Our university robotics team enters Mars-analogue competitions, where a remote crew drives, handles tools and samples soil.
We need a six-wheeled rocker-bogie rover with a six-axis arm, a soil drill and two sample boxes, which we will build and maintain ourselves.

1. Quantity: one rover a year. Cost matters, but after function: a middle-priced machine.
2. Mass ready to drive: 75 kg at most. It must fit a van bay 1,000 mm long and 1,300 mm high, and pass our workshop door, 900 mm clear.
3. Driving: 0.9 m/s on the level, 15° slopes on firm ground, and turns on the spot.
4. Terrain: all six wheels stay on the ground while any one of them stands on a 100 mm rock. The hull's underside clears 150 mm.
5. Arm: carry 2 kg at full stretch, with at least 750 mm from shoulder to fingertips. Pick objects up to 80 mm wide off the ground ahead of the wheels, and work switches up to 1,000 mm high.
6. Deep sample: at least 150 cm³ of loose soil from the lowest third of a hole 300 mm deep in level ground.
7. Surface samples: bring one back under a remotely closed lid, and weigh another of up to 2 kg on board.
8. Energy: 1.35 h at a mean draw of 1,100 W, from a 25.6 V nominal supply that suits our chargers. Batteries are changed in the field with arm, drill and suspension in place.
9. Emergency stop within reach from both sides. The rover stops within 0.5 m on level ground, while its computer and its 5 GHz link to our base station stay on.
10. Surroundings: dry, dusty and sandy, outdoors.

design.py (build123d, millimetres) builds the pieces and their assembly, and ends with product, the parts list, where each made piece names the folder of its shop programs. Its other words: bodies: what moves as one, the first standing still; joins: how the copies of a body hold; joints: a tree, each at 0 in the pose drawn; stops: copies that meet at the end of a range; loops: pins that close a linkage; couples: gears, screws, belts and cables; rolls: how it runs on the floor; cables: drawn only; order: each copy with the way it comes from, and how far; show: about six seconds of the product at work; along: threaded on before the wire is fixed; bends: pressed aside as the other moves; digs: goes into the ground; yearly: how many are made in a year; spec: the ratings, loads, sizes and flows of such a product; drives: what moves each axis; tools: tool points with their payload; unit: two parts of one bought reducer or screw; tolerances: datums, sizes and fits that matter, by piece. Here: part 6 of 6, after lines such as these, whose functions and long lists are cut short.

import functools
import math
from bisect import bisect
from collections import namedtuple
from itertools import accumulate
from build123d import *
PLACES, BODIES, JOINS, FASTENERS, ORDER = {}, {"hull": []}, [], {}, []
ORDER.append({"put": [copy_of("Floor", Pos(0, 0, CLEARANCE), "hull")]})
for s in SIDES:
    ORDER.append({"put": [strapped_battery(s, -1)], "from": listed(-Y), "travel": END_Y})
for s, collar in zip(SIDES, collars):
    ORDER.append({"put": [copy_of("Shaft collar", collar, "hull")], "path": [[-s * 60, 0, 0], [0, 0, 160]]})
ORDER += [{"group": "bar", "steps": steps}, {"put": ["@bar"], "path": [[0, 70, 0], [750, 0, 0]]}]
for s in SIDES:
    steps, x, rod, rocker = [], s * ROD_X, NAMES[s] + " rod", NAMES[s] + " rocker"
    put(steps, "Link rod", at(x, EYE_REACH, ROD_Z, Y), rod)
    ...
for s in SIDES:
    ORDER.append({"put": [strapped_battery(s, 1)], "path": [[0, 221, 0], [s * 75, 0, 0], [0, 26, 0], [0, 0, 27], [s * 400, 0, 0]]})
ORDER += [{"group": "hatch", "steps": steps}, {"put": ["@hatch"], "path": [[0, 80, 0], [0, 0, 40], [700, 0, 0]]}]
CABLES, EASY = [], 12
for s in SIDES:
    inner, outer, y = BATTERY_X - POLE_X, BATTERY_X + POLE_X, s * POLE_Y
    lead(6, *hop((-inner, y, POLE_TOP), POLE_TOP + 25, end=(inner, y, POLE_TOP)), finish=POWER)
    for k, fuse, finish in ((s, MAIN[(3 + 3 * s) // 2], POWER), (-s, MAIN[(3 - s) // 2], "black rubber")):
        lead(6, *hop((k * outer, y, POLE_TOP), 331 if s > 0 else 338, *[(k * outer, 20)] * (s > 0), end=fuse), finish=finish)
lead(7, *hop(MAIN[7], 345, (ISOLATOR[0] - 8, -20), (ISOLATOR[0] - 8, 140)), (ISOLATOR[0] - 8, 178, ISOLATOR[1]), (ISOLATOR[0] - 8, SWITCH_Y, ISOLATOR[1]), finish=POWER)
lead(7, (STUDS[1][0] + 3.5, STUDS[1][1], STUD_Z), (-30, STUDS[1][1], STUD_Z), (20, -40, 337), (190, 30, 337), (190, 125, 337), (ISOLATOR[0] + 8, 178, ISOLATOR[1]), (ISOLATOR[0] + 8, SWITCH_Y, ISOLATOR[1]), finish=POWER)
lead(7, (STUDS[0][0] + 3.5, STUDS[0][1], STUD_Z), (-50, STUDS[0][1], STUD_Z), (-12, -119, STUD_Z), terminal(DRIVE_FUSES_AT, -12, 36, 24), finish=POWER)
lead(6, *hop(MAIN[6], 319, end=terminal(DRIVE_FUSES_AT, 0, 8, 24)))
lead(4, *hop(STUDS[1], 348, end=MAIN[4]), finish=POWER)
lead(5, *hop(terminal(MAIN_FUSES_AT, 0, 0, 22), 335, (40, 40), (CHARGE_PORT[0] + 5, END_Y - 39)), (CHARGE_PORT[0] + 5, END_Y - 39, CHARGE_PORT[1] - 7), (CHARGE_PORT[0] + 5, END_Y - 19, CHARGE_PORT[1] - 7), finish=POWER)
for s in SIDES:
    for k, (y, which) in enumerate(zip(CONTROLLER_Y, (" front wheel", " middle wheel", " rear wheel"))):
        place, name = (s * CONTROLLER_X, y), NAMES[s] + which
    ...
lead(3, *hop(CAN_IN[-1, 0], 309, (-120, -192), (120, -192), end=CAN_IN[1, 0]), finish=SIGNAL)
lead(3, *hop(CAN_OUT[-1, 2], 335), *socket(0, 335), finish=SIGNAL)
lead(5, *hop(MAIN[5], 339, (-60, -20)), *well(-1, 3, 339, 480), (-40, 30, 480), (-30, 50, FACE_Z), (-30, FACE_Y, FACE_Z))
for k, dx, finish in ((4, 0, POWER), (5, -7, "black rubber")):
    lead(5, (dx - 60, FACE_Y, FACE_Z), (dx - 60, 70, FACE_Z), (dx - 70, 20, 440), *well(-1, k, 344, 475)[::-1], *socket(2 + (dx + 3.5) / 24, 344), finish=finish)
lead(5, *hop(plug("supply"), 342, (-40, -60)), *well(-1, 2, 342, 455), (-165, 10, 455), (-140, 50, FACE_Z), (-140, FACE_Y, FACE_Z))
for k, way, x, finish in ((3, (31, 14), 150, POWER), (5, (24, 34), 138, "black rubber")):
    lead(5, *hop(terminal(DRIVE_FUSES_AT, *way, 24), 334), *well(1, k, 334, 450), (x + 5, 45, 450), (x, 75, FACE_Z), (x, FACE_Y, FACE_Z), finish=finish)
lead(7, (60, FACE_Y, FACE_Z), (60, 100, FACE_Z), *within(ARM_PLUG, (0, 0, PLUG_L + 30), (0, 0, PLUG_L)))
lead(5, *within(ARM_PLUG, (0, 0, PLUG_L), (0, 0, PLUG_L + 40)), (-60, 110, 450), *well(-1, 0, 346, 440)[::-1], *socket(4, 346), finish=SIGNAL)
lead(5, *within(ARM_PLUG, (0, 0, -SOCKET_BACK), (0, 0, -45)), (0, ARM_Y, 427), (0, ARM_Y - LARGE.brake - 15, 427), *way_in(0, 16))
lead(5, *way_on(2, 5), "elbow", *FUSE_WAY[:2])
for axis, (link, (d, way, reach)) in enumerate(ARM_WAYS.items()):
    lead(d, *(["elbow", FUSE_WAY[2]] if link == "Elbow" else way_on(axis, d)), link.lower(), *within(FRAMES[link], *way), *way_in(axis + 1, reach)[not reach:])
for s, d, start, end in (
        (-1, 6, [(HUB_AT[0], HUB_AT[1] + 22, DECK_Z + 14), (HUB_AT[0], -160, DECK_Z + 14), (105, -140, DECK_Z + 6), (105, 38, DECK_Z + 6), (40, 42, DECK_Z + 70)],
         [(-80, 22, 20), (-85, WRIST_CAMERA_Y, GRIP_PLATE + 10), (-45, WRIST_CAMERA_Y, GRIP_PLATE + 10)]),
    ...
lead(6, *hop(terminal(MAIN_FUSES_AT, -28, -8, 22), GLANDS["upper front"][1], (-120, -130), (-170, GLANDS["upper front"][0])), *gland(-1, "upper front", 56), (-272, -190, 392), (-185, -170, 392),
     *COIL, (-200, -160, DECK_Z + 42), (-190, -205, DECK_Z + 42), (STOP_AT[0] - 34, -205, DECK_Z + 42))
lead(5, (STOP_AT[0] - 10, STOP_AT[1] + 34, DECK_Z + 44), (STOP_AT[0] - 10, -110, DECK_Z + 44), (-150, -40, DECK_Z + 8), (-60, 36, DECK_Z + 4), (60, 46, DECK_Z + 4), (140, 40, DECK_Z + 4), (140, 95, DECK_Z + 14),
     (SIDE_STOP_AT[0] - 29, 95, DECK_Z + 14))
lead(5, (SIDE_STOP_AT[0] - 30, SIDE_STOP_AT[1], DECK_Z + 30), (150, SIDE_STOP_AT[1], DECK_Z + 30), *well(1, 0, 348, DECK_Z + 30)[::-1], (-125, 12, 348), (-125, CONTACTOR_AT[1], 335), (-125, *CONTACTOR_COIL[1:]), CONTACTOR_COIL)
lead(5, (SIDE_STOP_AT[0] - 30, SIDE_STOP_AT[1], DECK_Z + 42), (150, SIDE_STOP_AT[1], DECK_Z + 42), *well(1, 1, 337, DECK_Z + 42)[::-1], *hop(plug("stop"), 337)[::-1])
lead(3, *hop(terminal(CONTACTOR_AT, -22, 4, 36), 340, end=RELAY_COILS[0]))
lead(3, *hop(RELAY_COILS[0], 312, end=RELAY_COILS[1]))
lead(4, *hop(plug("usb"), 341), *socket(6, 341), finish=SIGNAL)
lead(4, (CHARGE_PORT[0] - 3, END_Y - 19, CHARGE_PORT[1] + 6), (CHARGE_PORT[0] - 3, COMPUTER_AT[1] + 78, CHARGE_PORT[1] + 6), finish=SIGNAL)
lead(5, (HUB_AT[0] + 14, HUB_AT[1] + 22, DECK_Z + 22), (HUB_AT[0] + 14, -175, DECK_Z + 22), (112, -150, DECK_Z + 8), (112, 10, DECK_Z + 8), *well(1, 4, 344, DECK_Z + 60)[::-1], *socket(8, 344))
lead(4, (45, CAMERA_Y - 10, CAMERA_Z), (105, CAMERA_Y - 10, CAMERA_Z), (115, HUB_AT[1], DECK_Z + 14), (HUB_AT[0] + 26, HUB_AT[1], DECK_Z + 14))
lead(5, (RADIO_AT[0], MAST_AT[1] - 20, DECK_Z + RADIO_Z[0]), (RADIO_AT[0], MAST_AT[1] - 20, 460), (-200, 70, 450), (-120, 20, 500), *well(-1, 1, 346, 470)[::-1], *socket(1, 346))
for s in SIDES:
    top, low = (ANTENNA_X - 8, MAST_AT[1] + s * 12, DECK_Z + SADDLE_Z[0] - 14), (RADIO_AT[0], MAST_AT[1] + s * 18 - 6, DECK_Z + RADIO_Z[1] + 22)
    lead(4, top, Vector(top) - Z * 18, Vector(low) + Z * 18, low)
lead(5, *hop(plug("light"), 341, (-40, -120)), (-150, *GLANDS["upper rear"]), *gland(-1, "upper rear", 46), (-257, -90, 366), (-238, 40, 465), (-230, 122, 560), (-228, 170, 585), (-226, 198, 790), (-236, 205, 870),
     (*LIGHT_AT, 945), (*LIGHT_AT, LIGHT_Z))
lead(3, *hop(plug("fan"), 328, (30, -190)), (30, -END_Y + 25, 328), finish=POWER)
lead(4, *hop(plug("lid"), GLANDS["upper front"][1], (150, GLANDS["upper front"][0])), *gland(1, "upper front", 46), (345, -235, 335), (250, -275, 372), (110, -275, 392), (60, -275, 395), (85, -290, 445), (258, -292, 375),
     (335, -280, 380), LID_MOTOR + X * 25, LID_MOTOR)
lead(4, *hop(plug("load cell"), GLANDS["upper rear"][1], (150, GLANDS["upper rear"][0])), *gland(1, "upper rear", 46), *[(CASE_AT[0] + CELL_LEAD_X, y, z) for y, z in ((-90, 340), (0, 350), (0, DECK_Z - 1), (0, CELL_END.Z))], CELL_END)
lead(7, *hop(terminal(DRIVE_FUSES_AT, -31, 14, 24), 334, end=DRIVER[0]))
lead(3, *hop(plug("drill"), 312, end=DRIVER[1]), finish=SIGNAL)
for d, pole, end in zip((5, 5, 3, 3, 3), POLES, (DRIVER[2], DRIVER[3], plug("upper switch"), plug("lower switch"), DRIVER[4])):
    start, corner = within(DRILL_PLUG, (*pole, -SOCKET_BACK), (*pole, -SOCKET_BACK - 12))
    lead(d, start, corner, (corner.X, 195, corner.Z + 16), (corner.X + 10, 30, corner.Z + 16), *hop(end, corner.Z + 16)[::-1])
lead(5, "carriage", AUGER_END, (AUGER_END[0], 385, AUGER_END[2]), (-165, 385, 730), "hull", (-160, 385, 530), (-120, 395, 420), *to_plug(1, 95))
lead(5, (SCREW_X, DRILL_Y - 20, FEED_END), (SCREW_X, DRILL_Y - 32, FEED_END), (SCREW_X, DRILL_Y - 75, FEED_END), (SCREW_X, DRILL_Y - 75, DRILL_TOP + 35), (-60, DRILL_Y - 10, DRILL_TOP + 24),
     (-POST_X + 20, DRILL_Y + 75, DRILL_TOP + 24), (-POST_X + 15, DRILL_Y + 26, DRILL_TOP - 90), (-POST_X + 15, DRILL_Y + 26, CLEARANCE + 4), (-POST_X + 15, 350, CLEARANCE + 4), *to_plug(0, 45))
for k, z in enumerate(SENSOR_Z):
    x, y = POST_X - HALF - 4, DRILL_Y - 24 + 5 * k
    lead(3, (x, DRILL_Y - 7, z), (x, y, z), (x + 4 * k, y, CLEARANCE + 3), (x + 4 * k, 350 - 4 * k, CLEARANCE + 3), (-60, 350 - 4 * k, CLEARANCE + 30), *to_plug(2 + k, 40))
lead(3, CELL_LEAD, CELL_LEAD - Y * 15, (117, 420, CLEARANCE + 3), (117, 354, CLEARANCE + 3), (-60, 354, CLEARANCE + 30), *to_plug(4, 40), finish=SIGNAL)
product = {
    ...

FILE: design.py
    # Rails
    #   25.6 V battery: four LiFePO4 blocks as two strings, 60 Ah, each string on a 40 A fuse, then the isolator (100 A); charged at the service port through a logic fuse
    #   25.6 V drives, 80 A: contactor, whose coil runs from a logic fuse through the first contacts of both stop buttons in series; then the drive fuses, 30 A for the arm, 20 A for the drill, 15 A a wheel
    #   24 V arm, limited to 25 A (the six joints take 20 A at their ratings): left converter, fed from a drive fuse by two 6 square mm cores, so that a stop cuts it too;
    #     2.5 square mm to axes 1 to 3, then a 15 A fuse and 1.5 square mm to axes 4 to 6, which take 7.5 A
    #   12 V logic, limited to 20 A: right converter, fed from a logic fuse; computer 150 W, radio 8 W over its Ethernet cable, control board 4 A
    #   12 V servos, 3 A: from the control board through the second contacts of both stop buttons and back; the board reads this rail and reports a stop to the computer
    #   5 V, 1 A: regulator on the control board, fed from the servos' 12 V
    # Loads
    #   six hub motors with Hall sensors, encoder and thermistor: one 40 A controller each, held to 15 A, on the CAN chain with 120 ohms at each end; 6 mm lead through a brake relay and a wall bushing into the axle
    #   six brake relays: their coils lie beside the contactor's, so a stop, a blown string or the isolator shorts the motors
    #   six arm actuators with encoders and brakes: their own driver boards, on the 24 V and CAN chain from the base's plug through the hollow rotors; each board feeds its brake's coil, so the brakes close when the rail drops
    #   auger motor 250 W and feed motor 45 W with encoder: drill driver, 15 A a channel, which reads the thrust cell and whose serial link gives the control board current, force and depth;
    #     two end switches on the control board; all through the rear plug
    #   gripper servo (12 V) and lid servo (5 V, with position feedback): servo rail of the control board
    #   load cell, stack light and fan: control board, which is on the computer's USB
    #   two depth cameras: USB hub on the deck
    "cables": CABLES,
    "order": ORDER,
    "show": [
        {"move": {"roll": 400, "arm 3": -16, "arm 5": 16}, "seconds": 1.2},
        {"move": {"arm 2": 15, "arm 3": -60, "arm 5": 0, "gripper": 100, "lid servo": 450, "drill feed": 200}, "seconds": 0.8},
        {"move": {"arm 2": 115, "arm 3": -86, "arm 5": -41, "arm 6": 90, "drill feed": 500, "auger": 1440}, "seconds": 1.4},
        {"move": {"gripper": -20}, "seconds": 0.3},
        {"move": {"arm 1": 20, "arm 2": 20, "arm 3": -60, "arm 4": 30, "arm 5": 0, "arm 6": 0, "drill feed": 200}, "seconds": 1.2},
        {"move": {"arm 1": 66, "arm 2": 14, "arm 3": -27, "arm 4": 0, "drill feed": 0}, "seconds": 1},
        {"move": {"gripper": 50}, "seconds": 0.3},
    ],
    "spec": {"grams": 85000, "volts": 25.6, "watts": 1100, "run_hours": 1.35},
}
